# Teaching robot car with a gripping arm

## Who needs it
- A firm that rents class sets to schools. Pupils aged 11 to 16 build the car from a kit, program it and take it apart for the next class.

## What it does
- Drives on four powered wheels and turns on the spot.
- Carries an arm that swings, lifts and grips. Pupils must see how it works.
- Follows 19 mm black tape, senses obstacles ahead, and obeys an infrared remote or a phone.

## Targets
- 2,000 a year. A cheap product: cost comes before finish.
- Parked with the arm raised: within 280 long, 175 wide and 250 mm high.
- At most 900 g with cells.
- 0.5 m/s on a level floor; climbs a 10° ramp; crosses an 8 mm cable strip.
- Lifts 20 g.
- Grips the pegs of our lesson packs (30 mm across, 50 mm tall) and single cards.
- Picks a peg off the floor with its centre at least 100 mm ahead of the body, and keeps it within 5° of upright.
- Swings at least 80° to either side with the load raised, and 45° at floor level.

## Must fit
- 9 V from AA cells (IEC R6).
- Lessons are written for the Arduino Uno pattern: board 68.6 × 53.3 mm, its headers and USB.

## Hard use
- Reversed cells or a blocked wheel must do no damage.
- Any broken piece is replaced by itself, with hand tools and no glue.
- Rebuilt about ten times a year.
- Dry classrooms, 10 to 35 °C.

---

**What the arm asks of a small servo**

The arm decides most of this car, so I start there. Cheap means hobby servos. A 13 g metal-geared micro servo stalls at 0.18 N m, and I allow half of that, 0.09 N m, for steady work.

The peg must stay upright while the arm moves. One way is a fourth servo at the wrist. The other is a parallelogram of links that keeps the claw level by itself. With the parallelogram the head only translates, so its weight acts on the lift servo at the link's length, however far ahead the claw reaches. My links are 107.7 mm between pivots. A 53 g head, a 20 g peg and four 3.5 g links then ask (0.073 × 107.7 + 0.014 × 54) × 9.81 = 84 N mm, or 0.084 N m. A wrist servo would add 14 N mm and exceed 0.09 before I count the head's own overhang. The parallelogram wins, with only 7 % in hand. That is why the wrist and claw plate have windows and the servo plate's screws are nylon.

The short side of the parallelogram is 15 mm back and 17 mm up. The lift travels 140°, and at its ends the links stay 21° and 19° from dead centre. The low end is the worse one: the links' lines are 7.2 mm apart there. Four running fits of 0.04 mm can tilt the claw by 0.16 / 7.2, about 1.3°.

The front links run outside the turret's cheeks and the rear links inside, where the lift servo lies. With the arm down, a straight rear link would cut through the servo's case. I crank the links, which leaves about 1 mm over the servo's ear.

At the low end the jaws are 21 mm above the floor and the peg's centre is 129 mm ahead of the nose.

**Gripping a peg and a card**

The claw servo stands shaft down above two fingers with meshing toothed hubs, 24 mm apart. A slotted lever drives a pin in the left finger. The slot is needed because servo and finger turn about different centres: the pin's distance from the shaft runs from 28.6 to 29.9 mm. At 0.09 N m the pin sees about 3 N, the finger 60 N mm, and each jaw presses with 60 / (2 × 37) = 0.8 N. With friction of 0.3 that holds 0.49 N against the peg's 0.2 N. Flat tips pinch a card; a hollow behind them seats the 30 mm peg.

**Keeping tilt off the base servo**

The base servo hangs under the upper deck. With the links level, and the head's mass taken at the claw servo, head, peg and links put (0.053 × 139.4 + 0.020 × 184 + 0.014 × 59) × 9.81 = 117 N mm on the turntable. An acetal ring under the turret's floor takes the push. The floor reaches 17 mm ahead of the axis, so the front edge presses with 117 / 17 = 7 N. Friction of 0.2 costs 0.023 N m, and the rest of the 0.09 is left for acceleration. The servo's shaft must still hold the turret down with about 6 N.

Sheet thickness varies by 5 %, so I don't let a stack of sheets set the ring's height. Four M3 jack screws run it up to the turret and are locked from below.

**Wheels, decks and balance**

Yellow plastic gear motors with 67 mm wheels are the cheap standard: 200 rpm at 6 V gives π × 67 × 200 / 60 = 0.70 m/s unloaded. Four rated torques of 0.05 N m push with 6.0 N; a 900 g car on 10° needs 1.5 N. Turning on the spot drags the tyres sideways. With the load evenly shared and friction of 0.8, each wheel needs 0.8 × 2.2 × 42 / 64 × 0.0335 = 0.039 N m. The short 84 mm wheelbase against a 128 mm track keeps that within the rating.

A single deck above the motors would leave the base servo exposed and the line sensors on stalks. I use two decks 40 mm apart on six brass pillars, with motors, sonar and base servo between them. The cell holder sits at the tail, on the upper deck. With the arm stretched ahead, head, links and peg tip the car about the front wheels with 14.7 kg mm. The six cells, 138 g at 118.5 mm, hold it down with 16.4 before the rest of the chassis counts.

The decks are 1.6 mm FR4. Acrylic of 3 mm would be about as stiff but heavier, and would crack sooner at the notches and screw holes. The board shop drills and routes these blanks with the circuit boards, so they need no tool of their own.

**Clear pieces without moulds**

Pupils should see through the arm. Acrylic may break in a fall from a desk, and its splinters can cut, so the clear pieces are polycarbonate. It weighs the same but bends about a third more. Eleven different shapes at 2,000 a year don't justify eleven moulds. I rout them, because a laser chars polycarbonate, from 2.5 mm sheet for turret and claw, 3 mm for links and lower disc, and 4 mm for the spacer rings. A 1 mm cutter leaves radii of 0.5 mm in the roots of the fingers' teeth; the mating tips stay 24 − 13.35 − 10.13 = 0.52 mm off the bottom and clear them. Turret, wrist and claw plate are bent hot with a 3 mm inside radius, which saves glued corners. The link pivots' holes are reamed, after bending where there is a bend.

A locknut straight on polycarbonate is either too tight to turn or too loose to stay level. Each undriven link pivot therefore has a turned aluminium bush. The screw clamps the bush to the cheek, and the link keeps 0.5 mm of end play on it. The motors bolt to short lengths of aluminium bar, tapped in the foot.

**Power and leads**

Six cells give 9 V. They feed a 3.3 A resettable fuse and two MOSFETs back to back, which cut all the drives and block a reversed set of cells. Each motor has its own 1.5 A bridge, pulsed to 6 V and chopped at the 1 A stall current. A 5 V, 3 A converter feeds servos and sensors. The cell plug fits no motor socket.

The MOSFETs can't tell when only one cell is reversed. The other five would charge it, and it might leak. So each plus contact in the holder lies 0.7 mm behind two shoulders that stand 6.6 mm apart. A cell's plus nub is at most 5.5 mm across and at least 1 mm high, so it reaches the contact with 1 − 0.7 = 0.3 mm to spare. A flat minus end stops on the shoulders and leaves the circuit open. They can bend back by 0.3 mm before the holder's wall stops them, which still keeps that end 0.4 mm off. A plain holder won't do, and a source for this one is still to be found.

The claw lead drops through the wrist and between the links. It joins the lift lead in a 140 mm spiral wrap that hangs free as the service loop. Servos come with 300 mm leads.

**Building it**

Tracker, motors, pillars and sonar go on the lower deck; base servo, turntable and cell holder on the upper. The leads pass through, the decks close, and the boards stack on top. The claw is built on the bench. All bushes go into their cheeks first, so head and links hang on journals while the screws go in. Wheels and cells come last. A window in the lower deck gives access from below.

**Check against the brief**

The cut-outs and the controller's missing header pins, named below, are not yet in the model that follows, and they hold up its release. So does the shouldered cell holder, until a source for it is found.

- Size: met, within 280 × 175 × 250 mm. 248.5 × 154 × 217.5 mm with the arm leaning back, and 276 × 154 × 221 mm with the links upright.
- Mass: specified at 728 g. My tally of the pieces comes nearer 800 g, which is also under the 900 g allowed; to be weighed.
- Speed: to be tested under load. Ramp: met by calculation, with 6.0 N of push against 1.5 N, though the line sensors clear its foot by only about 2 mm. Turning: within the motors' rating at the assumed friction; to be tested.
- 8 mm strip: the line sensors hang 10.9 mm above the floor and clear it; climbing its edge is to be tested. A gap of 10.9 mm is wide for such sensors, so tape following is to be tested. The outer eyes are 22.4 mm apart and straddle the 19 mm tape.
- 20 g: not shown. The weights alone take 84 of the 90 N mm that I allow, and pivot friction and the leads' drag come on top. Both have to be measured before release; if together they exceed what is left, the head must get lighter or the servo stronger. Without power the arm sinks.
- Peg and card: to be tested; the grip rests on assumed friction.
- Floor reach: met, 129 mm against 100.
- Upright within 5°: 1.3° from the running fits alone; play in the bushes' seats, the polycarbonate's greater flex, and tilting of the peg in jaws only 2.5 mm thick, to be tested.
- Swing: met, 90° raised against 80°. Near the floor, where 45° is asked, the controller must limit it to 60°, or the claw meets tyres and deck.
- Obstacle sensing: the sonar's view is clear with the arm raised; range to be tested. A lowered claw stands in the sonar's beam, so the program must raise the arm before it looks for obstacles.
- Remote and phone: infrared receiver and Bluetooth module fitted; range to be tested.
- 9 V: met, six cells of 1.5 V.
- Uno pattern: met for the board, 68.6 × 53.3 mm, and its USB; missed for the headers. The SCL and SDA pins of revision 3 and the six-pin ICSP header aren't in the model yet and must be added to the controller.
- Reversed cells: met with the shouldered holder, for one cell or the whole set, as a reversed cell's flat end stays at least 0.7 − 0.3 = 0.4 mm off the contact. A blocked wheel: missed. Its current is limited, but nothing switches it off, and heating is to be tested. With all seven drives stalled the cells give 4.4 A, below the fuse's 5.5 A trip, and a stalled servo has no limiter of its own. Each motor and servo needs a cut-out on the shield that switches it off when its stall current lasts. The circuit and its trip current have to be worked out, and how long a stall may last has to be tested. Closing on a peg stalls the claw servo too, so the program then eases it back, and whether it still holds the peg without tripping is to be tested.
- Repair: missed for a bare motor. Its lead is soldered on, with a bead of hot-melt against strain, so a spare motor must come with its lead. Soldered sensors, sockets and the power switch are changed with their boards. The rest comes apart by screws, plugs and press fits. Will the buyer take a motor with its lead, and a board with its soldered parts, as single pieces?
- Ten rebuilds a year: to be tested. Horn screws cut their own thread in polycarbonate, which may crack round them, locknuts lose grip, and the wheels' crush ribs wear.
- Dry classrooms, 10 to 35 °C: met for the plastics, which all serve past 60 °C, and for alkaline cells, rated from −18 to 55 °C. How warm motors and shield run in a 35 °C room has to be worked out.
- Cost: not costed; parts and assembly must be priced for 2,000 a year before release.

design.py (build123d, millimetres) builds the pieces and their assembly, and ends with product, the parts list, where each made piece names the folder of its shop programs. Its other words: bodies: what moves as one, the first standing still; joins: how the copies of a body hold; joints: a tree, each at 0 in the pose drawn; holds_by: the pair that keeps a setting, or hand, or load; loops: pins that close a linkage; couples: gears, screws, belts and cables; rolls: how it runs on the floor; cables: drawn only; order: each copy with the way it comes from, and how far; show: about six seconds of the product at work; along: threaded on before the wire is fixed; in_place: wound, tied or threaded where it sits; yearly: how many are made in a year; spec: the ratings, loads, sizes and flows of such a product; drives: what moves each axis; tools: tool points with their payload. Part 1 of 3:

FILE: design.py
"""Four-wheel-drive teaching car with a three-servo arm of clear polycarbonate. It faces -y; its left side is +x."""
import math
from functools import cache

from build123d import *


# ---------------------------------------------------------------- stock and holes
SHEET, LINK_T = 2.5, 3  # extruded polycarbonate, routed, which holds its thickness within 5 %: turret and claw; links
BEND_R = 3  # inside radius of the hot bends
PCB = 1.6  # decks, panel and circuit boards
M3_HOLE, M2_HOLE = 3.2, 2.2
WASHER = 0.5
TAIL = 3  # of pins and leads, from the face that their part stands on
PLAY = 0.2  # between a turning plate and its neighbour; the locknut sets it
ROUTED_PLAY = 0.3  # round what stands in a routed slot or hole
PILLAR_AF = 4.7

# ---------------------------------------------------------------- wheels
TYRE_R, TYRE_W = 33.5, 26
TREAD_DEPTH, TREAD_PITCHES = 1, 22
TYRE_WALL, BEAD_W, TYRE_STRETCH = 1.7, 2.4, 0.8
RIM_R, RIM_WALL, LIP_R = 25.8, 2, 1.4
BEAD_RIB_R, BEAD_RIB_W = 27, 1.4
SPOKES, SPOKE_ROOT, SPOKE_TIP, SPOKE_WALL, SPOKE_RIB = 5, 11.5, 7, 2, 1.3
STAR_Z, STAR_FLAT_R, STAR_EDGE_Z = 11.3, 10, 6.5  # the spokes fall away from the hub to the barrel
CAP_R, CAP_DEPTH, DIMPLE_R, DIMPLE_D = 8.5, 0.4, 12.5, 1.6
HUB_D, HUB_END, SOCKET_DEPTH = 8.2, -15.9, 7.8
SOCKET_PLAY, CRUSH, CRUSH_RIB_D, CRUSH_RIB_PITCH = 0.1, 0.1, 0.6, 2.2  # four ribs, each so far into the shaft's flats
AXLE_Y, WHEEL_X, AXLE_Z = 42, 64, TYRE_R
REAR_WHEEL_ANGLE = 18

# ---------------------------------------------------------------- gear motors and brackets
GEARBOX_W, GEARBOX_T, GEARBOX_X = 22.5, 18.8, 28.1  # x of the face that is bolted on
SHAFT_D, SHAFT_FLAT, SHAFT_OUT = 5.4, 3.7, 9  # TT motor shaft
MOTOR_BOLT_BACK, MOTOR_BOLT_PITCH = 20.5, 17.5  # TT motor hole pattern
GEARBOX_END, SLEEVE_END, CAN_END, CAP_END = -26, -39, -45, -49.5
CAN_R, CAN_T, MOTOR_TAG = 10.1, 15.1, (-47, 4.8)
BRACKET_W, BRACKET_T, BRACKET_H = 15, 5, 25
BRACKET_SCREW_PITCH, BRACKET_THREAD, BRACKET_DRILL = 9.5, 6, 8

# ---------------------------------------------------------------- decks and sonar panel
DECK_GAP = 40
LOWER_TOP = 21
LOWER_Z, UPPER_Z = LOWER_TOP - PCB, LOWER_TOP + DECK_GAP
UPPER_TOP = UPPER_Z + PCB
NOSE_Y, NOSE_R, WING_X = 115, 80, 67  # the tail mirrors the nose
NOTCH_X, NOTCH_L = 49, 68  # cut-outs for the wheels
DECK_PILLARS = [(x, y) for y in (-80, 0, 80) for x in (60, -60)]
PANEL_W, PANEL_Y = 73, -101
TAB_X, TAB_W = 24, 8
SONAR_Z, SONAR_PITCH, SONAR_D, SONAR_L = 37, 26, 16.2, 12
SONAR_BOARD, SONAR_HOLES, SONAR_GAP = (49, 22), (44, 16), 1.6
SONAR_BORE, SONAR_RECESS, MESH_D = 12.8, 3, 10.4
PANEL_SLOT, PANEL_SLOT_Z = (17, 7), 48.9
FRONT_WAY, FRONT_WAY_Y = (40, 6), -42.5  # sensor leads
REAR_WAY, REAR_WAY_Y = (32, 14), 29  # motor and servo leads
TRACKER_WAY, TRACKER_WAY_Y = (18, 8), -61
TRACKER_RELIEF, RECEIVER_RELIEF = (34, 8), (10, 4)  # room in the decks for the sensors' solder joints and pegs
MIDDLE_WINDOW, REAR_WINDOW, REAR_WINDOW_Y = (64, 96), (60, 26), 87  # in the lower deck, to reach leads, nuts and screws from below
HOLDER_WINDOW, WINDOW_CORNER = (30, 44), 6  # lightens the upper deck under the holder

# ---------------------------------------------------------------- MG90S servo; z = 0 is the ears' face on the shaft side
SERVO_L, SERVO_W, SERVO_OFFSET = 22.8, 12.2, 5.3  # the shaft stands off the case's middle, toward the lead
SERVO_BOTTOM, SERVO_TOP, COLLAR_TOP, SPLINE_TOP = -21, 3.6, 7.5, 11
EAR_L, EAR_T, EAR_PITCH = 32.3, 2.5, 27.8
COLLAR_D, IDLER_D, IDLER_X = 11.6, 5.6, -6.6
SPLINE_D, SPLINE_TEETH = 4.8, 21
SERVO_WINDOW, SERVO_LEAD = (23.2, 12.6), (SERVO_L / 2 - SERVO_OFFSET, 0, -16.8)
EAR_HOLES = [(-SERVO_OFFSET + way * EAR_PITCH / 2, 0) for way in (1, -1)]
HORN_SEAT, HORN_TOP, HORN_HUB_D, HORN_HOLES = 10.8, 12, 6.9, (5.6, 8.5, 11.5, 14.5)
HORN_BORE, HORN_PILOT = 7.1, 1.1  # in the plate that a horn drives
ARM_HORN_SCREWS, BASE_HORN_SCREWS = (HORN_HOLES[0], HORN_HOLES[3]), (HORN_HOLES[2], -HORN_HOLES[2])

# ---------------------------------------------------------------- turntable, turret and links; y and z in the arm's plane
BASE_Y, BASE_ANGLE, DISC_D, LOWER_DISC_T, UPPER_DISC_T = -74, -7, 48, 3, 2.5
TURRET_Z = UPPER_Z + HORN_SEAT - SHEET
UPPER_DISC_Z, UPPER_DISC_BORE = TURRET_Z - UPPER_DISC_T, 27  # it is jacked up against the turret, 1.2 either way
JACK_SCREW_R, JACK_SCREW_L, DOG_D, DOG_L, NUT_POCKET = 19, 12, 2, 1.5, 5.7  # four ISO 4028 M3 screws under the upper disc
FORK_W = 42  # outside the cheeks of turret and wrist
CHEEK_X = FORK_W / 2 - SHEET
TURRET_DEPTH, TURRET_H, TURRET_CORNER = 34, 39, 7
LIFT_Y, LIFT_Z = -SERVO_OFFSET, 84
STAY_OFFSET = (15, 17)  # short side of the parallelogram
LINK_END = (28, 104)  # long side
LINK_R, LINK_KNEE, LINK_THROAT = 4, (37.5, 47), (28.5, 52)
LINK_SLOT, LINK_SLOT_W = ((26.2, 39), (32, 57)), 2.6
LINK_LEAN = 33  # of the lower limb, along which the horn lies
DRIVE_BOSS_R = 6.5
RING_D, RING_T, RING_BORE = 8, 4, 4.6
PIVOT_HOLE, PIVOT_PLAY = 4.5, 0.04  # reamed in links and cheeks; the play comes off the bush
BUSH_BORE, BUSH_COLLAR_D, BUSH_COLLAR_T, BUSH_CHAMFER = 3.1, 7, 1, 0.3
JOURNAL_L, REAR_SPIGOT = LINK_T + 0.5, SHEET - 0.5  # the screw clamps bush and cheek, and leaves the link free
FRONT_SPIGOT = RING_T + REAR_SPIGOT
LINK_X = CHEEK_X + HORN_SEAT - LINK_T  # inner face of the front links
STAY_X = CHEEK_X - BUSH_COLLAR_T - (JOURNAL_L + LINK_T) / 2  # inner face of the rear links

# ---------------------------------------------------------------- wrist and claw, from the front links' upper pivot
WRIST_FRONT, WRIST_BACK, WRIST_LOW, WRIST_HIGH = -9, 20, -4.5, 21.5
WRIST_BOLTS = [(9, 16.5), (-9, 16.5)]  # x, z; below them the claw's weight presses its plate on the wrist
WRIST_WINDOW, WRIST_WINDOW_Z, HEAD_WINDOW_CORNER = (22, 12), 5.5, 3  # lightens wrist and claw plate behind the servo
CLAW_WINDOW, CLAW_WINDOW_Y = (14, 18), -27  # lightens the claw plate under the gears
CLAW_PLATE_W, CLAW_PLATE_Z, CLAW_PLATE_FRONT, UPRIGHT_TOP = 32, -11.5, -40, 22
CLAW_PILLAR_X, CLAW_PILLAR_Y, CLAW_PILLAR_L = 12.5, -17.4, 15
SERVO_PLATE_Z = CLAW_PLATE_Z + SHEET + CLAW_PILLAR_L
SERVO_PLATE_W, SERVO_PLATE_FRONT, SERVO_PLATE_BACK = 36, -35.5, -12.3
CLAW_SERVO_Y = -26.4
GEAR_MODULE, GEAR_TEETH, GEAR_BACKLASH = 1.5, 16, 0.3
FINGER_X, FINGER_Y, FINGER_Z = GEAR_MODULE * GEAR_TEETH / 2, -34, CLAW_PLATE_Z + SHEET + 0.1
FINGER_OPEN, FINGER_MOST = 6, 68
FINGER_SQUEEZE = 3  # degrees that the servo drives on past shut, to take up backlash and pivot play
FINGER_L, TIP_R, JAW_NOTCHES, JAW_PITCH = 43, 4, 4, 3
JAW_PAD, JAW_HOLLOW, JAW_HOLLOW_R = 3, 3.6, 12  # a flat tip pinches thin things, the hollow behind it seats round ones
FINGER_INNER, FINGER_OUTER = ((-5, -22), (-4, -8)), ((9, -5), (8, -27))
FINGER_PIN = (3, -19.5)
LEVER_SLOT, LEVER_END_R = (28.1, 30.3), 4.5
PIN_HEAD_Z = 9.5  # over the finger's underside: the head clears the lever by 0.4

# ---------------------------------------------------------------- boards; controller and shield in the Uno's coordinates
PITCH, HEADER_HOLE, PIN, CONTACT = 2.54, 1, 0.64, 0.6  # the contacts grip the pins
SOCKET_H = 8.5
UNO_L, UNO_W, UNO_CORNER, BOARD_PILLAR_L = 68.6, 53.3, (31.8, 15.3), 10
UNO_HOLES = [(14, 2.5), (15.3, 50.7), (66.1, 7.6), (66.1, 35.5)]  # Arduino Uno pattern
UNO_Z = UPPER_TOP + BOARD_PILLAR_L
SHIELD_Z = UNO_Z + PCB + SOCKET_H + PITCH
# A header is (middle x, middle y, columns along x, rows along y). Arduino Uno pattern: D8 up, D0 up, power, analogue
STACK = [(32.77, 50.8, 8, 1), (54.61, 50.8, 8, 1), (36.83, 2.54, 8, 1), (57.15, 2.54, 6, 1)]
SERVO_HEADER, JUMPER_HEADER, RADIO_HEADER = (53.3, 29.3, 8, 3), (15.6, 36.4, 2, 8), (66.8, 45, 1, 6)
USB_AT, USB_L, USB_W, USB_H = (-6.3, 38.1), 16.5, 12, 10.9  # middle of the mouth; USB type B
USB_SEAM = [(1.2, 10.2), (4.2, 7.6), (5.6, 7.6), (5.3, 8.6), (7.2, 8.6), (6.9, 7.6), (8.8, 7.6), (10.2, 9.8), (12.7, 9.8), (12.7, 0.4)]  # from the mouth, and height
USB_TABS = [(11, 3), (11, 8), (14.8, 5.5)]
USB_PINS = [(x, y, 0.92) for x in (13, 15) for y in (-1.25, 1.25)] + [(10.3, y, 2.33) for y in (-6.02, 6.02)]
JACK_AT, JACK_L, JACK_W, JACK_H = (-1.8, 10.5), 14.5, 9, 10.9  # 5.5 x 2.1 barrel plug
JACK_PINS = [(13.7, 0, 90), (7.7, 0, 90), (10.7, -4.7, 0)]
SWITCH_AT, SWITCH_SIZE, SWITCH_TRAVEL, SWITCH_PINS, SWITCH_HOLE = (15.6, 15), (6.9, 12.7, 9), 4, (-4.7, 0, 4.7), 1.6
PH_PITCH, PH_MOUTH, PH_PLUG_END, PH_H, PH_AXIS = 2, -4.4, -7, 5.5, 2.8  # JST PH, side entry
MOTOR_SOCKETS = [(5.3, 47.3 - 9.7 * k) for k in range(4)]
SENSOR_SOCKETS = {poles: (x, 38.5) for poles, x in ((4, 31.3), (5, 45.7), (3, 59.1))}  # sonar, tracker, receiver; their plugs go in behind the stacking headers' tails
INLET_AT, INLET_SIZE, INLET_PITCH, INLET_AXIS = (0, 8.5), (5.9, 8.4, 4.6), 2.5, 2.3  # Nano-Fit, side entry, for the cells: the middle of its mouth
INLET_TAB, INLET_TAIL, INLET_PLUG_L = (1.4, 3), 2.2, 6
SERVO_PLUG_H, RADIO_W, RADIO_H = 14, 15.5, 39
TRACKER_SIZE, TRACKER_Y, TRACKER_HOLES = (50, 30), -84, [(20.5, -9), (-20.5, -9)]
TRACKER_EYES, TRACKER_SOCKET = [(11.2 * k, 9.5) for k in (-1, 0, 1)], (0, -9.7)
EYE_PINS = [(x, y, 1) for x in (-2.75, 2.75) for y in (-1.27, 1.27)] + [(0, y, 2.5) for y in (-1.9, 1.9)] + [(4.65, 2.45, 1)]  # TCRT5000: leads, pegs, marker
RECEIVER_SIZE, RECEIVER_AT, RECEIVER_HOLES = (20, 28), (-34, -53), [(6, -1.5), (-6, -1.5)]
RECEIVER_EYE, RECEIVER_SOCKET = (-3.5, -9.5), (4.3, 7.8)

# ---------------------------------------------------------------- holder for six IEC R6 (AA) cells
HOLDER_W, HOLDER_L, HOLDER_H, HOLDER_Y = 93, 57, 16, 76.5
HOLDER_WALL, HOLDER_FLOOR, CELL_PITCH = 1.5, 2, 15
CELL_D, CELL_L = 14.3, 50.3
CELL_BAY = 14.6  # IEC 60086: the largest R6 is 14.5
CELL_Z = HOLDER_FLOOR + CELL_BAY / 2
CELLS = [(CELL_PITCH * (k - 2.5), 1 if k % 2 else -1) for k in range(6)]  # x, and the way its plus end points along y
HOLDER_SCREWS = [(1.5 * CELL_PITCH * way, 0) for way in (1, -1)]
CONTACT_Y = HOLDER_L / 2 - HOLDER_WALL - 0.6
SHOULDER_SIZE, SHOULDER_GAP, SHOULDER_Y = (3, 1, 11), 6.6, CONTACT_Y - 0.2  # either side of each plus contact and 0.7 before it: a plus nub passes, a flat minus end doesn't; the straps run behind

# ---------------------------------------------------------------- spiral wraps: points on their centre lines
WRAP_D, SHORT_WRAP_D, WRAP_WALL, WRAP_LEAD, WRAP_GAP = 8, 6, 0.5, 12, 0.8
SHORT_WRAP_PATH = [(15, -23, 126.8), (22, -22.5, 126.6), (29.5, -21.8, 126)]
ARM_WRAP_PATH = [(33, -21, 127), (41.5, -9, 124.5), (39.5, 9, 121.5), (38, 30, 118), (30, 44, 113), (18, 42, 108), (12, 28, 107), (6, 10, 108), (-3, -4, 110)]  # the arm's service loop
MOTOR_WRAP_PATH = [(10, 29, 74), (16, 30, 87), (25, 30, 97), (35, 25, 103), (42.5, 14, 102), (46, 2, 98)]

UP = (Align.CENTER, Align.CENTER, Align.MIN)
DOWN = (Align.CENTER, Align.CENTER, Align.MAX)


def turned(point, angle):
    """A point of a plane, turned about its origin."""
    c, s = math.cos(math.radians(angle)), math.sin(math.radians(angle))
    return (point[0] * c - point[1] * s, point[0] * s + point[1] * c)


def frame(origin, z_dir=(0, 0, 1), x_dir=(1, 0, 0)):
    return Plane(origin, x_dir=x_dir, z_dir=z_dir).location


def pins_of(header):
    """Places of a header's pins, column by column."""
    x, y, columns, rows = header
    return [(x + (i - (columns - 1) / 2) * PITCH, y + (j - (rows - 1) / 2) * PITCH) for i in range(columns) for j in range(rows)]


def on_uno(x, y):
    return (UNO_CORNER[0] - x, UNO_CORNER[1] - y)


def lever_angle(opening):
    """Direction of the claw lever from straight ahead, with the fingers so far open."""
    x, y = turned(FINGER_PIN, opening)
    return math.degrees(math.atan2(FINGER_X + x - SERVO_OFFSET, CLAW_SERVO_Y - FINGER_Y - y))


CORNERS = [(side, end) for end in (-1, 1) for side in (1, -1)]  # front left, front right, rear left, rear right
BRACKET_X, BRACKET_Y = GEARBOX_X - BRACKET_T / 2, AXLE_Y + MOTOR_BOLT_BACK
BRACKET_SCREWS = [(side * BRACKET_X, end * BRACKET_Y + way * BRACKET_SCREW_PITCH / 2) for side, end in CORNERS for way in (-1, 1)]
BRACKET_BOLTS = [AXLE_Z - LOWER_TOP + way * MOTOR_BOLT_PITCH / 2 for way in (-1, 1)]
TRACKER_SCREWS = [(x, TRACKER_Y - y) for x, y in TRACKER_HOLES]
RECEIVER_SCREWS = [(RECEIVER_AT[0] + x, RECEIVER_AT[1] + y) for x, y in RECEIVER_HOLES]
BOARD_PILLARS = [on_uno(*at) for at in UNO_HOLES]
JACK_SCREWS = PolarLocations(JACK_SCREW_R, 4, 45).local_locations


# ================================================================ chassis
def deck_outline():
    """Round nose and tail, four wheel cut-outs, pillar holes and the slots for the panel's tabs."""
    with BuildSketch() as deck:
        with Locations((0, NOSE_Y - NOSE_R), (0, NOSE_R - NOSE_Y)):
            Circle(NOSE_R)
        Rectangle(2 * WING_X, 2 * NOSE_Y + 2, mode=Mode.INTERSECT)
        with Locations(*[(side * (NOTCH_X + TYRE_W), end * AXLE_Y) for side, end in CORNERS]):
            RectangleRounded(2 * TYRE_W, NOTCH_L, 3, mode=Mode.SUBTRACT)
        fillet([v for v in deck.vertices() if abs(v.X) > WING_X - 0.1], 1)
        with Locations(*DECK_PILLARS):
            Circle(M3_HOLE / 2, mode=Mode.SUBTRACT)
        with Locations((TAB_X, PANEL_Y + PCB / 2), (-TAB_X, PANEL_Y + PCB / 2)):
            SlotCenterToCenter(TAB_W, PCB + ROUTED_PLAY, mode=Mode.SUBTRACT)
    return deck.sketch


def servo_seat():
    """Window and ear holes for a servo whose shaft is at the origin, its lead toward +x."""
    with BuildSketch() as seat:
        with Locations((-SERVO_OFFSET, 0)):
            RectangleRounded(*SERVO_WINDOW, 0.5)
        with Locations(*EAR_HOLES):
            Circle(M2_HOLE / 2)
    return seat.sketch


def make_lower_deck():
    with BuildPart() as deck:
        extrude(deck_outline(), amount=PCB)
        with BuildSketch():
            with Locations(*BRACKET_SCREWS, *TRACKER_SCREWS):
                Circle(M3_HOLE / 2)
            with Locations((0, TRACKER_WAY_Y)):
                SlotOverall(*TRACKER_WAY)
            with Locations((0, TRACKER_Y - TRACKER_EYES[0][1])):
                RectangleRounded(*TRACKER_RELIEF, 1)
            RectangleRounded(*MIDDLE_WINDOW, WINDOW_CORNER)
            with Locations((0, REAR_WINDOW_Y)):
                RectangleRounded(*REAR_WINDOW, WINDOW_CORNER)
        extrude(amount=PCB, mode=Mode.SUBTRACT)
    return deck.part


def make_upper_deck():
    seat = servo_seat()
    with BuildPart() as deck:
        extrude(deck_outline(), amount=PCB)
        with BuildSketch():
            with Locations((0, BASE_Y)):
                add(seat, rotation=-90)
                with Locations(*JACK_SCREWS):
                    Circle(M3_HOLE / 2)
            with Locations(RECEIVER_AT), Locations(RECEIVER_EYE):
                SlotOverall(*RECEIVER_RELIEF)
            with Locations(*BOARD_PILLARS, *RECEIVER_SCREWS, *[(x, HOLDER_Y + y) for x, y in HOLDER_SCREWS]):
                Circle(M3_HOLE / 2)
            with Locations((0, FRONT_WAY_Y)):
                SlotOverall(*FRONT_WAY)
            with Locations((0, REAR_WAY_Y)):
                SlotOverall(*REAR_WAY)
            with Locations((0, HOLDER_Y)):
                RectangleRounded(*HOLDER_WINDOW, WINDOW_CORNER)
        extrude(amount=PCB, mode=Mode.SUBTRACT)
    return deck.part


def make_sonar_panel():
    """Lies in x and y, with the foot of its face on y = 0."""
    with BuildPart() as panel:
        with BuildSketch() as face:
            with Locations((0, DECK_GAP / 2)):
                Rectangle(PANEL_W, DECK_GAP - ROUTED_PLAY)
                with Locations((TAB_X, 0), (-TAB_X, 0)):
                    Rectangle(TAB_W, DECK_GAP + 2 * PCB)
            chamfer([v for v in face.vertices() if abs(v.Y - DECK_GAP / 2) > DECK_GAP / 2 + 1], 0.4)  # leads the tabs in
            with Locations(*[(side * TAB_X + way * (TAB_W / 2 + 0.6), y) for side in (1, -1) for way in (1, -1) for y in (ROUTED_PLAY / 2, DECK_GAP - ROUTED_PLAY / 2)]):
                Circle(0.6, mode=Mode.SUBTRACT)  # router reliefs
            with Locations((0, SONAR_Z - LOWER_TOP)):
                with GridLocations(SONAR_PITCH, 0, 2, 1):
                    Circle(SONAR_D / 2 + ROUTED_PLAY, mode=Mode.SUBTRACT)
                with GridLocations(*SONAR_HOLES, 2, 2):
                    Circle(M2_HOLE / 2, mode=Mode.SUBTRACT)
            with Locations((0, PANEL_SLOT_Z - LOWER_TOP)):
                RectangleRounded(*PANEL_SLOT, 0.8, mode=Mode.SUBTRACT)
        extrude(amount=PCB)
    return panel.part


def make_motor_bracket():
    """A length of flat bar that stands on z = 0: two holes for the motor, two M3 threads in its foot."""
    with BuildPart() as bracket:
        Box(BRACKET_T, BRACKET_W, BRACKET_H, align=UP)
        with BuildSketch(Plane.YZ):
            with Locations(*[(0, z) for z in BRACKET_BOLTS]):
                Circle(M3_HOLE / 2)
        extrude(amount=BRACKET_T, both=True, mode=Mode.SUBTRACT)
        with GridLocations(0, BRACKET_SCREW_PITCH, 1, 2):
            Cylinder(1.5, BRACKET_THREAD, align=UP, mode=Mode.SUBTRACT)
            Cylinder(1.25, BRACKET_DRILL, align=UP, mode=Mode.SUBTRACT)
    return bracket.part


# ================================================================ wheels; z is the axle, +z the outer face
def shaft_section(play=0.0):
    with BuildSketch() as section:
        Circle((SHAFT_D + play) / 2)
        Rectangle(SHAFT_FLAT + play, SHAFT_D + 1, mode=Mode.INTERSECT)
    return section.sketch


def star_face_z(r):
    """Height of the spokes' outer face at a radius."""
    return STAR_Z - (STAR_Z - STAR_EDGE_Z) * max(r - STAR_FLAT_R, 0) / (RIM_R - RIM_WALL - STAR_FLAT_R)


@cache
def make_rim():
    half, bore, lean = TYRE_W / 2, RIM_R - RIM_WALL, math.tan(math.radians(1))
    rib, waist = half - BEAD_W, STAR_EDGE_Z - SPOKE_WALL
    with BuildPart() as ribs:  # one behind each spoke
        with BuildSketch(Plane.XZ):
            Polygon((HUB_D / 2 - 0.5, STAR_EDGE_Z), (bore + 0.5, waist - 2), (bore + 0.5, waist + 1), (STAR_FLAT_R, STAR_Z - 1), (HUB_D / 2 - 0.5, STAR_Z - 1), align=None)
        revolve()
        with BuildSketch(Plane.XY.offset(STAR_Z)):
            with PolarLocations(RIM_R / 2 + 1, SPOKES):
                Rectangle(RIM_R - 2, SPOKE_RIB)
        extrude(amount=-STAR_Z, taper=1, mode=Mode.INTERSECT)
    with BuildPart() as rim:
        with BuildSketch(Plane.XZ) as web:  # dished, and blended into the barrel and the hub
            roots = [(bore + 0.1, star_face_z(bore + 0.1)), (HUB_D / 2 + 0.3, STAR_Z - SPOKE_WALL)]
            Polygon((0, STAR_Z - CAP_DEPTH), (CAP_R - CAP_DEPTH, STAR_Z - CAP_DEPTH), (CAP_R, STAR_Z), (STAR_FLAT_R, STAR_Z), roots[0], (bore + 0.1, STAR_EDGE_Z + 2), (bore + 0.5, STAR_EDGE_Z + 2),
                    (bore + 0.5, star_face_z(bore + 0.5) - SPOKE_WALL), (STAR_FLAT_R, STAR_Z - SPOKE_WALL), roots[1], (HUB_D / 2, HUB_END), (0, HUB_END), align=None)
            fillet([web.vertices().sort_by_distance(root)[0] for root in roots], SPOKE_WALL / 2)
        revolve()
        with BuildSketch(Plane.XY.offset(HUB_END)) as star:  # five tapered spokes with round crotches
            with PolarLocations(0, SPOKES):
                Polygon((0, -SPOKE_ROOT / 2), (RIM_R, -SPOKE_TIP / 2), (RIM_R, SPOKE_TIP / 2), (0, SPOKE_ROOT / 2), align=None)
            fillet([v for v in star.vertices() if math.hypot(v.X, v.Y) < RIM_R / 2], 7)
        extrude(amount=half - HUB_END, taper=1, mode=Mode.INTERSECT)
        with BuildSketch(Plane.XZ) as barrel:  # with a rib behind each bead of the tyre
            outside = [(RIM_R - 0.3, half), (RIM_R, half - 0.3), (RIM_R, rib), (BEAD_RIB_R, rib - 0.1), (BEAD_RIB_R, rib - BEAD_RIB_W), (RIM_R, rib - BEAD_RIB_W - 0.1)]
            Polygon(*[(r, -z) for r, z in outside], *outside[::-1], (bore + (half - waist) * lean, half), (bore, waist), (bore + (half + waist) * lean, -half), align=None)
            fillet(barrel.vertices().sort_by_distance((bore, half))[0], LIP_R)
            fillet([v for v in barrel.vertices() if math.isclose(v.X, RIM_R) and abs(v.Y) < half - 1], 0.5)
        revolve()
        add(ribs.part)
        with Locations((0, 0, star_face_z(DIMPLE_R) - 0.6)):
            with PolarLocations(DIMPLE_R, SPOKES):
                Cylinder(DIMPLE_D / 2, 2, align=UP, mode=Mode.SUBTRACT)
        with BuildSketch(Plane.XY.offset(HUB_END)):  # socket for the TT motor's shaft: its flats drive, its crush ribs hold the wheel on
            add(shaft_section(SOCKET_PLAY))
            with GridLocations(SHAFT_FLAT - 2 * CRUSH + CRUSH_RIB_D, CRUSH_RIB_PITCH, 2, 2):
                Circle(CRUSH_RIB_D / 2, mode=Mode.SUBTRACT)
        extrude(amount=SOCKET_DEPTH, mode=Mode.SUBTRACT)
        with Locations((0, 0, HUB_END)):
            Cone(SHAFT_D / 2 + 0.4, SHAFT_FLAT / 2 - 0.1, 1.35, align=UP, mode=Mode.SUBTRACT)  # lead-in
            Cone(SHAFT_FLAT / 2 - 0.05, SHAFT_FLAT / 2 - 0.3, STAR_Z - SPOKE_WALL - HUB_END, align=UP, mode=Mode.SUBTRACT)  # cores the hub out
    return rim.part


def tyre_section(depth, inner_r, half=TYRE_W / 2):
    """The crowned section, so far under the tread's face, filled down to a radius."""
    r = TYRE_R - depth
    with BuildSketch(Plane.XZ) as section:
        with BuildLine():
            ThreePointArc((r - 0.5, 9), (r, 0), (r - 0.5, -9))
            for way in (1, -1):
                ThreePointArc((r - 0.5, 9 * way), (r - 1.3, (9 + (half - 9) * 0.63) * way), (r - 3, half * way))
            Polyline((r - 3, half), (inner_r, half), (inner_r, -half), (r - 3, -half))
        make_face()
    return section.sketch


def tyre_room():
    """Section of the hollow inside the tyre, out to its beads."""
    return tyre_section(TREAD_DEPTH + TYRE_WALL, 0, TYRE_W / 2 - BEAD_W)


def tread_pitch():
    """One pitch of the maze, x across and y round the tyre: two hooks in the middle and a C on each shoulder."""
    with BuildSketch() as half:
        Polygon((-1.2, 0.6), (2, 0.6), (2, -2.4), (4.6, -2.4), (5.5, -1.2), (5.5, 2.2), (4.4, 4.1), (-1.2, 4.1), align=None)
        Polygon((0, 1.85), (3.25, 1.85), (3.25, -1), (4.25, -1), (4.25, 2.85), (0, 2.85), align=None, mode=Mode.SUBTRACT)
        Polygon((14, 3.6), (7.8, 3.6), (6.6, 2), (6.6, -2), (7.8, -3.6), (14, -3.6), (14, -0.8), (9, -0.8), (9, 0.8), (14, 0.8), align=None)
    with BuildSketch() as pitch:
        add(half.sketch)
        add(half.sketch, rotation=180)
    return pitch.sketch


@cache
def make_tyre():
    bead_r, half = RIM_R - TYRE_STRETCH, TYRE_W / 2
    with BuildPart() as blocks:
        extrude(Plane((TYRE_R - 6, 0, 0), x_dir=(0, 0, -1), z_dir=(1, 0, 0)) * tread_pitch(), amount=7)
        revolve(tyre_section(0, TYRE_R - 4.5), mode=Mode.INTERSECT)
    with BuildPart() as tyre:
        revolve(tyre_section(TREAD_DEPTH, bead_r))
        with PolarLocations(0, TREAD_PITCHES):
            add(blocks.part)
        revolve(tyre_room(), mode=Mode.SUBTRACT)
        Cylinder(bead_r, TYRE_W, mode=Mode.SUBTRACT)
        with BuildSketch(Plane.XZ):  # rings on the sidewalls
            for way in (1, -1):
                for r in (26.7, 27.8):
                    Polygon((r - 0.3, half * way), (r, (half - 0.25) * way), (r + 0.3, half * way), align=None)
        revolve(mode=Mode.SUBTRACT)
    return tyre.part


# ================================================================ TT gear motor; z is the shaft, z = 0 the bolted face, the motor at -x
def motor_section(x, radius, thickness):
    with BuildSketch(Plane.YZ.offset(x)) as section:
        with Locations((0, GEARBOX_T / 2)):
            Circle(radius)
            Rectangle(2 * radius + 1, thickness, mode=Mode.INTERSECT)
    return section.sketch


def make_gearbox():
    mid, nose = GEARBOX_T / 2, GEARBOX_W / 2
    with BuildPart() as box:
        with BuildSketch() as side:
            with Locations(((nose + GEARBOX_END) / 2, 0)):
                Rectangle(nose - GEARBOX_END, GEARBOX_W)
            fillet(side.vertices().group_by(Axis.X)[-1], 5)
        extrude(amount=GEARBOX_T)
        chamfer(box.edges().group_by(Axis.Z)[0] + box.edges().group_by(Axis.Z)[-1], 0.5)
        extrude(motor_section(GEARBOX_END, GEARBOX_W / 2 - 0.1, CAN_T + 2.2), amount=SLEEVE_END - GEARBOX_END)  # sleeve round the motor
        extrude(motor_section(GEARBOX_END - 1, CAN_R, CAN_T), amount=SLEEVE_END - GEARBOX_END, mode=Mode.SUBTRACT)
        with BuildSketch(Plane.XY.offset(mid - 1.5)):  # lug
            with Locations((nose + 1, 0)):
                SlotOverall(9.5, 5.4)
            with Locations((nose + 3, 0)):
                Circle(1.4, mode=Mode.SUBTRACT)
        extrude(amount=3)
        with Locations((SLEEVE_END + 6, 0, mid)):
            Box(2, 3, CAN_T + 4.6)  # hooks for the strap
            Box(3, 4, CAN_T, mode=Mode.SUBTRACT)
        Cylinder(3.6, GEARBOX_T + 0.6, align=UP)
        with Locations((-11, 0, 0)):
            Cylinder(1.8, 2, align=DOWN)  # peg
        with Locations(*[(-MOTOR_BOLT_BACK, way * MOTOR_BOLT_PITCH / 2) for way in (1, -1)]):
            Hole(1.55)
        Hole(SHAFT_D / 2 + 0.05)
    return box.part


def make_motor_can():
    with BuildPart() as can:
        extrude(motor_section(GEARBOX_END - 1, CAN_R, CAN_T), amount=CAN_END - GEARBOX_END + 1)
        extrude(motor_section(CAN_END, 1, 3), amount=CAP_END - CAN_END - 2.8)  # the armature's shaft, out through the cap
    return can.part


def make_motor_cap():
    with BuildPart() as cap:
        extrude(motor_section(CAN_END, CAN_R, CAN_T), amount=CAP_END - CAN_END)
        fillet(cap.edges().group_by(Axis.X)[0], 0.8)
        extrude(motor_section(CAP_END, 5, 8.4), amount=-2)  # rear bearing
        extrude(motor_section(CAN_END, 1, 3), amount=CAP_END - CAN_END - 2, mode=Mode.SUBTRACT)
        with Locations(*[(MOTOR_TAG[0], way * MOTOR_TAG[1], (GEARBOX_T - CAN_T) / 2 - 0.5) for way in (1, -1)]):
            Box(1.8, 1.6, 1.2)  # solder tags
    return cap.part


def make_motor_strap():
    mid, t = GEARBOX_T / 2, 0.7
    with BuildPart() as strap:
        with BuildSketch(Plane.XZ) as loop:
            with Locations((CAP_END - t, mid)):
                Rectangle(SLEEVE_END + 9 - CAP_END + t, CAN_T + 2.2 + 2 * t, align=(Align.MIN, Align.CENTER))
            fillet(loop.vertices().group_by(Axis.X)[0], 1.5)
            with Locations((CAP_END, mid)):
                Rectangle(30, CAN_T + 2.2, align=(Align.MIN, Align.CENTER), mode=Mode.SUBTRACT)
        extrude(amount=2.7, both=True)
        extrude(motor_section(CAP_END, 7, 11), amount=-t)  # eye round the bearing
        extrude(motor_section(CAP_END, 5.1, 8.6), amount=-t, mode=Mode.SUBTRACT)
        with Locations((SLEEVE_END + 6, 0, mid)):
            Box(2.1, 3.1, 2 * GEARBOX_T, mode=Mode.SUBTRACT)
    return strap.part


def make_motor_shaft():
    with BuildPart() as shaft:
        extrude(shaft_section().moved(Pos(0, 0, -SHAFT_OUT)), amount=GEARBOX_T + 2 * SHAFT_OUT)
        Cylinder(SHAFT_D / 2, GEARBOX_T + 0.6, align=UP)
        with Locations((0, 0, -SHAFT_OUT), (0, 0, GEARBOX_T + SHAFT_OUT)):
            Cylinder(0.9, 12, mode=Mode.SUBTRACT)
    return shaft.part


# ================================================================ servo
def spline_section(play=0.0):
    with BuildSketch() as section:
        Polygon(*[turned((SPLINE_D / 2 + play - 0.25 * (k % 2), 0), 180 / SPLINE_TEETH * k) for k in range(2 * SPLINE_TEETH)], align=None)
    return section.sketch


def make_servo_case():
    with BuildPart() as case:
        with BuildSketch(Plane.XY.offset(SERVO_BOTTOM)):
            with Locations((-SERVO_OFFSET, 0)):
                RectangleRounded(SERVO_L, SERVO_W, 0.8)
        extrude(amount=SERVO_TOP - SERVO_BOTTOM)
        with BuildSketch(Plane.XY.offset(SERVO_BOTTOM + 5.5), Plane.XY.offset(-EAR_T - 1.5)):  # seams of floor and lid
            with Locations((-SERVO_OFFSET, 0)):
                Rectangle(SERVO_L + 1, SERVO_W + 1)
                RectangleRounded(SERVO_L - 0.4, SERVO_W - 0.4, 0.6, mode=Mode.SUBTRACT)
        extrude(amount=0.4, mode=Mode.SUBTRACT)
        with BuildSketch():  # slit ears
            with Locations((-SERVO_OFFSET, 0)):
                RectangleRounded(EAR_L, SERVO_W, 0.8)
                with GridLocations(EAR_L, 0, 2, 1):
                    Rectangle(EAR_L - EAR_PITCH, 1, mode=Mode.SUBTRACT)
            with Locations(*EAR_HOLES):
                Circle(M2_HOLE / 2, mode=Mode.SUBTRACT)
        extrude(amount=-EAR_T)
        with BuildSketch(Plane.XY.offset(SERVO_TOP)):  # covers of the output and the last idler
            Circle(COLLAR_D / 2)
            with Locations((IDLER_X, 0)):
                Circle(IDLER_D / 2)
        extrude(amount=COLLAR_TOP - SERVO_TOP)
        with Locations((0, 0, COLLAR_TOP)):
            Hole(SPLINE_D / 2 + 0.05, 6)
        with Locations((-SERVO_OFFSET, 0, SERVO_BOTTOM)):  # four sunk case screws
            with GridLocations(SERVO_L - 3.2, SERVO_W - 3.2, 2, 2):
                Cylinder(1.15, 0.8, align=UP, mode=Mode.SUBTRACT)
        with Locations(SERVO_LEAD):
            Box(3, 3.9, 1.5, mode=Mode.SUBTRACT)
    return case.part


def make_servo_case_screws():
    with BuildPart() as screws:
        with Locations((-SERVO_OFFSET, 0, SERVO_BOTTOM)):
            with GridLocations(SERVO_L - 3.2, SERVO_W - 3.2, 2, 2):
                Cylinder(1.1, 0.8, align=UP)
                Box(1.3, 0.3, 0.4, align=UP, mode=Mode.SUBTRACT)
                Box(0.3, 1.3, 0.4, align=UP, mode=Mode.SUBTRACT)
    return screws.part


def make_servo_output():
    with BuildPart() as output:
        with Locations((0, 0, COLLAR_TOP + 0.2)):
            Cylinder(SPLINE_D / 2, 6.1, align=DOWN)
        extrude(spline_section().moved(Pos(0, 0, SPLINE_TOP)), amount=COLLAR_TOP + 0.2 - SPLINE_TOP)
        with Locations((0, 0, SPLINE_TOP)):
            Hole(1, 5)
    return output.part


def horn(arms):
    with BuildPart() as part:
        with Locations((0, 0, HORN_TOP)):
            Cylinder(HORN_HUB_D / 2, HORN_TOP - COLLAR_TOP - 0.3, align=DOWN)
        with BuildSketch(Plane.XY.offset(HORN_SEAT)):
            with PolarLocations(0, arms):
                Polygon((0, -3), (HORN_HOLES[-1], -2), (HORN_HOLES[-1], 2), (0, 3), align=None)
                with Locations((HORN_HOLES[-1], 0)):
                    Circle(2)
                with Locations(*[(r, 0) for r in HORN_HOLES]):
                    Circle(0.75, mode=Mode.SUBTRACT)
        extrude(amount=HORN_TOP - HORN_SEAT)
        extrude(spline_section(0.01), amount=SPLINE_TOP, mode=Mode.SUBTRACT)
        Hole(M2_HOLE / 2, 2 * HORN_TOP)
    return part.part


def make_single_horn():
    return horn(1)


def make_double_horn():
    return horn(2)


# ================================================================ the arm
def make_lower_disc():
    """Screwed to the deck with the base servo; its pockets keep the jack screws' nuts from turning."""
    seat = servo_seat()
    with BuildPart() as disc:
        with BuildSketch():
            Circle(DISC_D / 2)
            add(seat, mode=Mode.SUBTRACT)
            with Locations(*JACK_SCREWS):
                RegularPolygon(NUT_POCKET / 2, 6, major_radius=False, rotation=30, mode=Mode.SUBTRACT)
        extrude(amount=LOWER_DISC_T)
    return disc.part


def make_upper_disc():
    """The acetal thrust ring that the turret slides on. It sits on the jack screws' dog points."""
    with BuildPart() as disc:
        with BuildSketch():
            Circle(DISC_D / 2)
            Circle(UPPER_DISC_BORE / 2, mode=Mode.SUBTRACT)
            with Locations(*JACK_SCREWS):
                Circle((DOG_D + PLAY) / 2, mode=Mode.SUBTRACT)
            with Locations(EAR_HOLES[1]):
                Circle(2.3, mode=Mode.SUBTRACT)  # clears the rear ear screw's head
        extrude(amount=UPPER_DISC_T)
    return disc.part


def fork_section(height):
    """The U of turret and wrist: x across, its web's outside on y = 0."""
    with BuildSketch() as section:
        with Locations((0, height)):
            RectangleRounded(FORK_W, 2 * height, BEND_R + SHEET)
            RectangleRounded(2 * CHEEK_X, 2 * (height - SHEET), BEND_R, mode=Mode.SUBTRACT)
        Rectangle(2 * FORK_W, 2 * height, mode=Mode.INTERSECT)
    return section.sketch


TURRET_LIFT = (LIFT_Y, LIFT_Z - TURRET_Z)  # pivots on the cheeks: y, and height over the underside
TURRET_STAY = (TURRET_LIFT[0] + STAY_OFFSET[0], TURRET_LIFT[1] + STAY_OFFSET[1])


def make_turret():
    seat = servo_seat()
    with BuildPart() as turret:
        extrude(Plane.XZ * fork_section(TURRET_H), amount=TURRET_DEPTH / 2, both=True)
        fillet(turret.edges().filter_by(Axis.X).group_by(Axis.Z)[-1], TURRET_CORNER)
        with BuildSketch(Plane.YZ):  # right cheek: the lift servo
            with Locations(TURRET_LIFT):
                add(seat, rotation=180)
            with Locations(TURRET_STAY):
                Circle(PIVOT_HOLE / 2)
        extrude(amount=-FORK_W, mode=Mode.SUBTRACT)
        with BuildSketch(Plane.YZ):  # left cheek: two pivots
            with Locations(TURRET_LIFT, TURRET_STAY):
                Circle(PIVOT_HOLE / 2)
        extrude(amount=FORK_W, mode=Mode.SUBTRACT)
        with BuildSketch():  # floor: the base horn
            Circle(HORN_BORE / 2)
            with Locations(*[(0, y) for y in BASE_HORN_SCREWS]):
                Circle(HORN_PILOT / 2)
        extrude(amount=SHEET, mode=Mode.SUBTRACT)
    return turret.part


def link_outline():
    """A cranked link, from its lower pivot at the origin."""
    foot, (x, y) = turned((LINK_R, 0), -LINK_LEAN), LINK_END
    head = turned((LINK_R, 0), 4)
    with BuildSketch() as link:
        with BuildLine():
            Polyline(foot, LINK_KNEE, (x + head[0], y + head[1]))
            ThreePointArc((x + head[0], y + head[1]), (x - head[1], y + head[0]), (x - head[0], y - head[1]))
            Polyline((x - head[0], y - head[1]), LINK_THROAT, (-foot[0], -foot[1]))
            ThreePointArc((-foot[0], -foot[1]), (foot[1], -foot[0]), foot)
        make_face()
        fillet(link.vertices().sort_by_distance(LINK_THROAT)[0], 35)
        fillet(link.vertices().sort_by_distance(LINK_KNEE)[0], 4)
        SlotCenterPoint([(a + b) / 2 for a, b in zip(*LINK_SLOT)], LINK_SLOT[1], LINK_SLOT_W, mode=Mode.SUBTRACT)
        with Locations(LINK_END):
            Circle(PIVOT_HOLE / 2, mode=Mode.SUBTRACT)
    return link.sketch


def make_link():
    with BuildPart() as link:
        extrude(link_outline(), amount=LINK_T, dir=(0, 0, 1))
        Hole(PIVOT_HOLE / 2)
    return link.part


DRIVE_LINK_PILOTS = [turned((0, r), -LINK_LEAN) for r in ARM_HORN_SCREWS]


def make_drive_link():
    with BuildPart() as link:
        extrude(link_outline(), amount=LINK_T, dir=(0, 0, 1))
        Cylinder(DRIVE_BOSS_R, LINK_T, align=UP)
        Hole(HORN_BORE / 2)
        with Locations(*DRIVE_LINK_PILOTS):
            Hole(HORN_PILOT / 2)
    return link.part


def make_spacer_ring():
    with BuildPart() as ring:
        Cylinder(RING_D / 2, RING_T, align=UP)
        Hole(RING_BORE / 2)
    return ring.part


def pivot_bush(spigot):
    """A collar on z = 0, with a spigot below it for the cheek and a journal above it for the link."""
    with BuildPart() as bush:
        with Locations((0, 0, -spigot)):
            Cylinder((PIVOT_HOLE - PIVOT_PLAY) / 2, spigot + BUSH_COLLAR_T + JOURNAL_L, align=UP)
        chamfer(bush.edges().filter_by(GeomType.CIRCLE), BUSH_CHAMFER)
        Cylinder(BUSH_COLLAR_D / 2, BUSH_COLLAR_T, align=UP)
        Hole(BUSH_BORE / 2)
    return bush.part


def make_front_bush():
    return pivot_bush(FRONT_SPIGOT)


def make_rear_bush():
    return pivot_bush(REAR_SPIGOT)


def wrist_joint():
    """Bolt holes and window, where wrist and claw plate lie on each other."""
    with BuildSketch(Plane.XZ) as joint:
        with Locations(*WRIST_BOLTS):
            Circle(M3_HOLE / 2)
        with Locations((0, WRIST_WINDOW_Z)):
            RectangleRounded(*WRIST_WINDOW, HEAD_WINDOW_CORNER)
    return joint.sketch


WRIST_CORNER = 4


def make_wrist():
    """A U that opens to the rear; its origin lies on the front links' pivot."""
    with BuildPart() as wrist:
        extrude(fork_section(WRIST_BACK - WRIST_FRONT).moved(Pos(0, WRIST_FRONT, WRIST_LOW)), amount=WRIST_HIGH - WRIST_LOW, dir=(0, 0, 1))
        fillet(wrist.edges().filter_by(Axis.X).group_by(Axis.Y)[-1], WRIST_CORNER)
        with BuildSketch(Plane.YZ):
            with Locations((0, 0), STAY_OFFSET):
                Circle(PIVOT_HOLE / 2)
        extrude(amount=FORK_W, both=True, mode=Mode.SUBTRACT)
        extrude(wrist_joint(), amount=-WRIST_FRONT, mode=Mode.SUBTRACT)
    return wrist.part


CLAW_PILLARS = [(way * CLAW_PILLAR_X, CLAW_PILLAR_Y) for way in (1, -1)]
FINGER_PIVOTS = [(way * FINGER_X, FINGER_Y) for way in (1, -1)]
CLAW_PLATE_CORNER = 4


def make_claw_plate():
    """An L that is bolted to the wrist and carries fingers and pillars."""
    with BuildPart() as plate:
        with BuildSketch(Plane.YZ) as section:
            corner, inner = (WRIST_FRONT, CLAW_PLATE_Z), (WRIST_FRONT - SHEET, CLAW_PLATE_Z + SHEET)
            Polygon((CLAW_PLATE_FRONT, corner[1]), corner, (corner[0], UPRIGHT_TOP), (inner[0], UPRIGHT_TOP), inner, (CLAW_PLATE_FRONT, inner[1]), align=None)
            fillet(section.vertices().sort_by_distance(corner)[0], BEND_R + SHEET)
            fillet(section.vertices().sort_by_distance(inner)[0], BEND_R)
        extrude(amount=CLAW_PLATE_W / 2, both=True)
        fillet(plate.edges().filter_by(Axis.Y).group_by(Axis.Z)[-1] + plate.edges().filter_by(Axis.Z).group_by(Axis.Y)[0], CLAW_PLATE_CORNER)
        with Locations(*CLAW_PILLARS, *FINGER_PIVOTS):
            Hole(M3_HOLE / 2)
        extrude(wrist_joint(), amount=SHEET - WRIST_FRONT, mode=Mode.SUBTRACT)
        with BuildSketch(Plane.XY.offset(CLAW_PLATE_Z)):
            with Locations((0, CLAW_WINDOW_Y)):
                RectangleRounded(*CLAW_WINDOW, HEAD_WINDOW_CORNER)
        extrude(amount=SHEET, mode=Mode.SUBTRACT)
    return plate.part


def make_servo_plate():
    seat = servo_seat()
    with BuildPart() as plate:
        with BuildSketch():
            with Locations((0, (SERVO_PLATE_FRONT + SERVO_PLATE_BACK) / 2)):
                RectangleRounded(SERVO_PLATE_W, SERVO_PLATE_BACK - SERVO_PLATE_FRONT, 4)
            with Locations((SERVO_OFFSET, CLAW_SERVO_Y)):
                add(seat, mode=Mode.SUBTRACT)
            with Locations(*CLAW_PILLARS):
                Circle(M3_HOLE / 2, mode=Mode.SUBTRACT)
        extrude(amount=SHEET)
    return plate.part


def gear_outline(phase):
    """Involute spur gear, 20 degrees; the first tooth points along phase."""
    pitch_r = GEAR_MODULE * GEAR_TEETH / 2
    base_r, tip_r, root_r = pitch_r * math.cos(math.radians(20)), pitch_r + 0.9 * GEAR_MODULE, pitch_r - 1.25 * GEAR_MODULE
    roll = lambda r: math.degrees(math.sqrt((r / base_r) ** 2 - 1) - math.acos(base_r / r))
    half = lambda r: 90 / GEAR_TEETH - math.degrees(GEAR_BACKLASH / 4 / pitch_r) + roll(pitch_r) - roll(max(r, base_r))
    with BuildSketch() as gear:
        with BuildLine():
            for k in range(GEAR_TEETH):
                at = lambda r, way, tooth=k: turned((r, 0), phase + 360 / GEAR_TEETH * tooth + way * half(r))
                for way in (-1, 1):
                    Line(at(root_r, way), at(base_r, way))
                    ThreePointArc(at(base_r, way), at(pitch_r + 0.2, way), at(tip_r, way))
                Line(at(tip_r, -1), at(tip_r, 1))
                Line(at(root_r, 1), at(root_r, -1, k + 1))
        make_face()
    return gear.sketch

def finger_outline(side):
    """A finger as it stands when shut, its pivot at the origin; side is 1 for the left one."""
    gear = gear_outline(180 if side > 0 else 180 / GEAR_TEETH)
    jaw, tip = 0.05 - FINGER_X, (0.05 - FINGER_X + TIP_R, -FINGER_L)
    sunk = JAW_HOLLOW_R - JAW_HOLLOW
    hollow = lambda s: math.sqrt(JAW_HOLLOW_R ** 2 - (s - math.sqrt(JAW_HOLLOW_R ** 2 - sunk ** 2)) ** 2) - sunk  # its depth so far behind the pad
    teeth = [(jaw, -FINGER_L), *[(jaw + hollow(k * JAW_PITCH / 2) + k % 2, JAW_PAD - FINGER_L + k * JAW_PITCH / 2) for k in range(2 * JAW_NOTCHES + 1)]]
    nose = [(tip[0] + x, tip[1] + y) for x, y in (turned((TIP_R, 0), angle) for angle in (-35, -110))]
    hand = lambda points: [(side * x, y) for x, y in points]
    with BuildSketch() as finger:
        with BuildLine():
            Polyline(*hand([*teeth, *FINGER_INNER, *FINGER_OUTER, nose[0]]))
            ThreePointArc(*hand([*nose, teeth[0]]))
        make_face()
        fillet(finger.vertices().sort_by_distance(hand(FINGER_OUTER)[1])[0], 10)
        fillet(finger.vertices().sort_by_distance(hand(FINGER_INNER)[0])[0], 10)
        add(gear)
        Circle(M3_HOLE / 2, mode=Mode.SUBTRACT)
    return finger.sketch


def make_left_finger():
    with BuildPart() as finger:
        extrude(finger_outline(1), amount=SHEET, dir=(0, 0, 1))
        with Locations(FINGER_PIN):
            Hole(M3_HOLE / 2)
    return finger.part


def make_right_finger():
    with BuildPart() as finger:
        extrude(finger_outline(-1), amount=SHEET, dir=(0, 0, 1))
    return finger.part


def make_claw_lever():
    """Screwed to the claw servo's horn; its slot drives the pin in the left finger."""
    with BuildPart() as lever:
        with BuildSketch():
            Circle(DRIVE_BOSS_R)
            with Locations((LEVER_SLOT[1] / 2, 0)):
                SlotCenterToCenter(LEVER_SLOT[1], 2 * LEVER_END_R)
            Circle(HORN_BORE / 2, mode=Mode.SUBTRACT)
            with Locations((sum(LEVER_SLOT) / 2, 0)):
                SlotCenterToCenter(LEVER_SLOT[1] - LEVER_SLOT[0], M3_HOLE, mode=Mode.SUBTRACT)
            with Locations(*[(r, 0) for r in ARM_HORN_SCREWS]):
                Circle(HORN_PILOT / 2, mode=Mode.SUBTRACT)
        extrude(amount=SHEET)
    return lever.part


# ================================================================ circuit boards, bare
def make_controller():
    with BuildPart() as board:
        with BuildSketch() as outline:
            Polygon((0, 0), (UNO_L - 2.6, 0), (UNO_L - 2.6, 1.5), (UNO_L, 4), (UNO_L, 39), (UNO_L - 2.6, 41.5), (UNO_L - 2.6, UNO_W), (0, UNO_W), align=None)
            fillet(outline.vertices(), 1)
            with Locations(*UNO_HOLES):
                Circle(M3_HOLE / 2, mode=Mode.SUBTRACT)
            with Locations(*[at for header in STACK for at in pins_of(header)]):
                Circle(HEADER_HOLE / 2, mode=Mode.SUBTRACT)
            for x, y, d in USB_PINS:
                with Locations((USB_AT[0] + x, USB_AT[1] + y)):
                    Circle(d / 2, mode=Mode.SUBTRACT)
            for x, y, angle in JACK_PINS:
                with Locations((JACK_AT[0] + x, JACK_AT[1] + y)):
                    SlotOverall(3, 1, rotation=angle, mode=Mode.SUBTRACT)
        extrude(amount=PCB)
    return board.part


def make_shield():
    with BuildPart() as board:
        with BuildSketch():
            RectangleRounded(UNO_L, UNO_W, 1.5, align=(Align.MIN, Align.MIN))
            with Locations(*[at for header in (*STACK, SERVO_HEADER, JUMPER_HEADER, RADIO_HEADER) for at in pins_of(header)]):
                Circle(HEADER_HOLE / 2, mode=Mode.SUBTRACT)
            with Locations(*[(SWITCH_AT[0], SWITCH_AT[1] + y) for y in SWITCH_PINS]):
                Circle(SWITCH_HOLE / 2, mode=Mode.SUBTRACT)
        extrude(amount=PCB)
    return board.part


def make_tracker_board():
    with BuildPart() as board:
        with BuildSketch():
            RectangleRounded(*TRACKER_SIZE, 3)
            with Locations(*TRACKER_HOLES):
                Circle(M3_HOLE / 2, mode=Mode.SUBTRACT)
            for x, y, d in EYE_PINS:
                with Locations(*[(u + x, v + y) for u, v in TRACKER_EYES]):
                    Circle(d / 2, mode=Mode.SUBTRACT)
        extrude(amount=PCB)
    return board.part


def make_receiver_board():
    with BuildPart() as board:
        with BuildSketch():
            RectangleRounded(*RECEIVER_SIZE, 2)
            with Locations(*RECEIVER_HOLES):
                Circle(M3_HOLE / 2, mode=Mode.SUBTRACT)
            with Locations(*pins_of((*RECEIVER_EYE, 3, 1))):
                Circle(0.45, mode=Mode.SUBTRACT)
        extrude(amount=PCB)
    return board.part


# ================================================================ bought parts on the boards; z = 0 is the board's face
def pin_socket(columns, rows=1):
    """2.54 mm female header."""
    with BuildPart() as strip:
        Box(columns * PITCH - 0.04, rows * PITCH - 0.04, SOCKET_H, align=UP)
        with GridLocations(PITCH, PITCH, columns, rows):
            Box(0.6, 0.3, TAIL, align=DOWN)
            with Locations((0, 0, SOCKET_H)):
                Box(CONTACT, CONTACT, 6.3, align=DOWN, mode=Mode.SUBTRACT)
                Box(1.2, 1.2, 0.4, align=DOWN, mode=Mode.SUBTRACT)
    return strip.part


def header_pins(columns, rows):
    with BuildPart() as pins:
        with Locations((0, 0, -TAIL)):
            with GridLocations(PITCH, PITCH, columns, rows):
                Box(PIN, PIN, TAIL + PITCH + 6, align=UP)
    return pins.part


def pin_header(columns, rows=1, pins=Mode.ADD):
    """2.54 mm male header: the bar with its pins, or with holes for them."""
    posts = header_pins(columns, rows)
    with BuildPart() as bar:
        Box(columns * PITCH - 0.04, rows * PITCH - 0.04, PITCH, align=UP)
        add(posts, mode=pins)
    return bar.part


def make_stack_socket_8():
    return pin_socket(8)


def make_stack_socket_6():
    return pin_socket(6)


def make_radio_socket():
    return pin_socket(*RADIO_HEADER[2:])


def make_stack_header_8():
    return pin_header(8)


def make_stack_header_6():
    return pin_header(6)


def make_servo_header():
    return pin_header(*SERVO_HEADER[2:], pins=Mode.SUBTRACT)


def make_servo_header_pins():
    return header_pins(*SERVO_HEADER[2:])


def make_jumper_header():
    return pin_header(*JUMPER_HEADER[2:])


def make_jumper_cap():
    with BuildPart() as cap:
        Box(2 * PITCH - 0.1, PITCH - 0.14, 6.2, align=UP)
        with GridLocations(PITCH, 0, 2, 1):
            Box(CONTACT, CONTACT, 6.2, align=UP, mode=Mode.SUBTRACT)
        with Locations((0, 0, 6.2)):
            Box(1.2, PITCH, 1.6, align=DOWN, mode=Mode.SUBTRACT)
    return cap.part


def make_servo_plug():
    with BuildPart() as plug:
        Box(PITCH - 0.1, 3 * PITCH, SERVO_PLUG_H, align=UP)
        chamfer(plug.edges().filter_by(Axis.Z).group_by(Axis.X)[0], 0.4)  # the JR key
        with GridLocations(0, PITCH, 1, 3):
            Box(CONTACT, CONTACT, 6.3, align=UP, mode=Mode.SUBTRACT)
            with Locations((0, 0, SERVO_PLUG_H)):
                Box(1.6, 1.6, 2, align=DOWN, mode=Mode.SUBTRACT)
    return plug.part


def ph_socket(poles):
    """JST PH side-entry socket; its mouth faces -y."""
    width, front = PH_PITCH * (poles - 1) + 5.9, (Align.CENTER, Align.MIN, Align.MIN)
    with BuildPart() as socket:
        with Locations((0, PH_MOUTH, 0)):
            Box(width, 6, PH_H, align=front)
            with GridLocations(width - 1, 0, 2, 1):
                Box(1, 7.6, 3.5, align=front)
            with Locations((0, 0, 0.9)):
                Box(width - 2, -PH_MOUTH, 3.8, align=front, mode=Mode.SUBTRACT)
            with Locations((0, 0, PH_AXIS)):
                Box(width - 5, 3.5, PH_H, align=front, mode=Mode.SUBTRACT)  # keyway
        with GridLocations(PH_PITCH, 0, poles, 1):
            with Locations((0, -1.5, PH_AXIS)):
                Box(0.5, 3.2, 0.5)
            Box(0.5, 4.2, 0.3, align=front)
    return socket.part


def ph_plug(poles):
    """JST PH plug, where it sits in its socket."""
    width, front = PH_PITCH * (poles - 1) + 3.8, (Align.CENTER, Align.MIN, Align.MIN)
    with BuildPart() as plug:
        with Locations((0, PH_PLUG_END, 0.95)):
            Box(width, -PH_PLUG_END, 3.7, align=front)
            Box(width + 1.6, 1, 3.7, align=front)  # grip
            Box(width - 3.1, 6, PH_H - 1.05, align=front)  # key
        with GridLocations(PH_PITCH, 0, poles, 1):
            with Locations((0, -1.6, PH_AXIS)):
                Box(0.46, 3.4, 0.46, mode=Mode.SUBTRACT)
            with Locations((0, PH_PLUG_END, PH_AXIS)):
                Box(1.6, 4, 1.8, mode=Mode.SUBTRACT)
    return plug.part


def make_socket_2():
    return ph_socket(2)


def make_socket_3():
    return ph_socket(3)


def make_socket_4():
    return ph_socket(4)


def make_socket_5():
    return ph_socket(5)


def make_plug_2():
    return ph_plug(2)


def make_plug_3():
    return ph_plug(3)


def make_plug_4():
    return ph_plug(4)


def make_plug_5():
    return ph_plug(5)
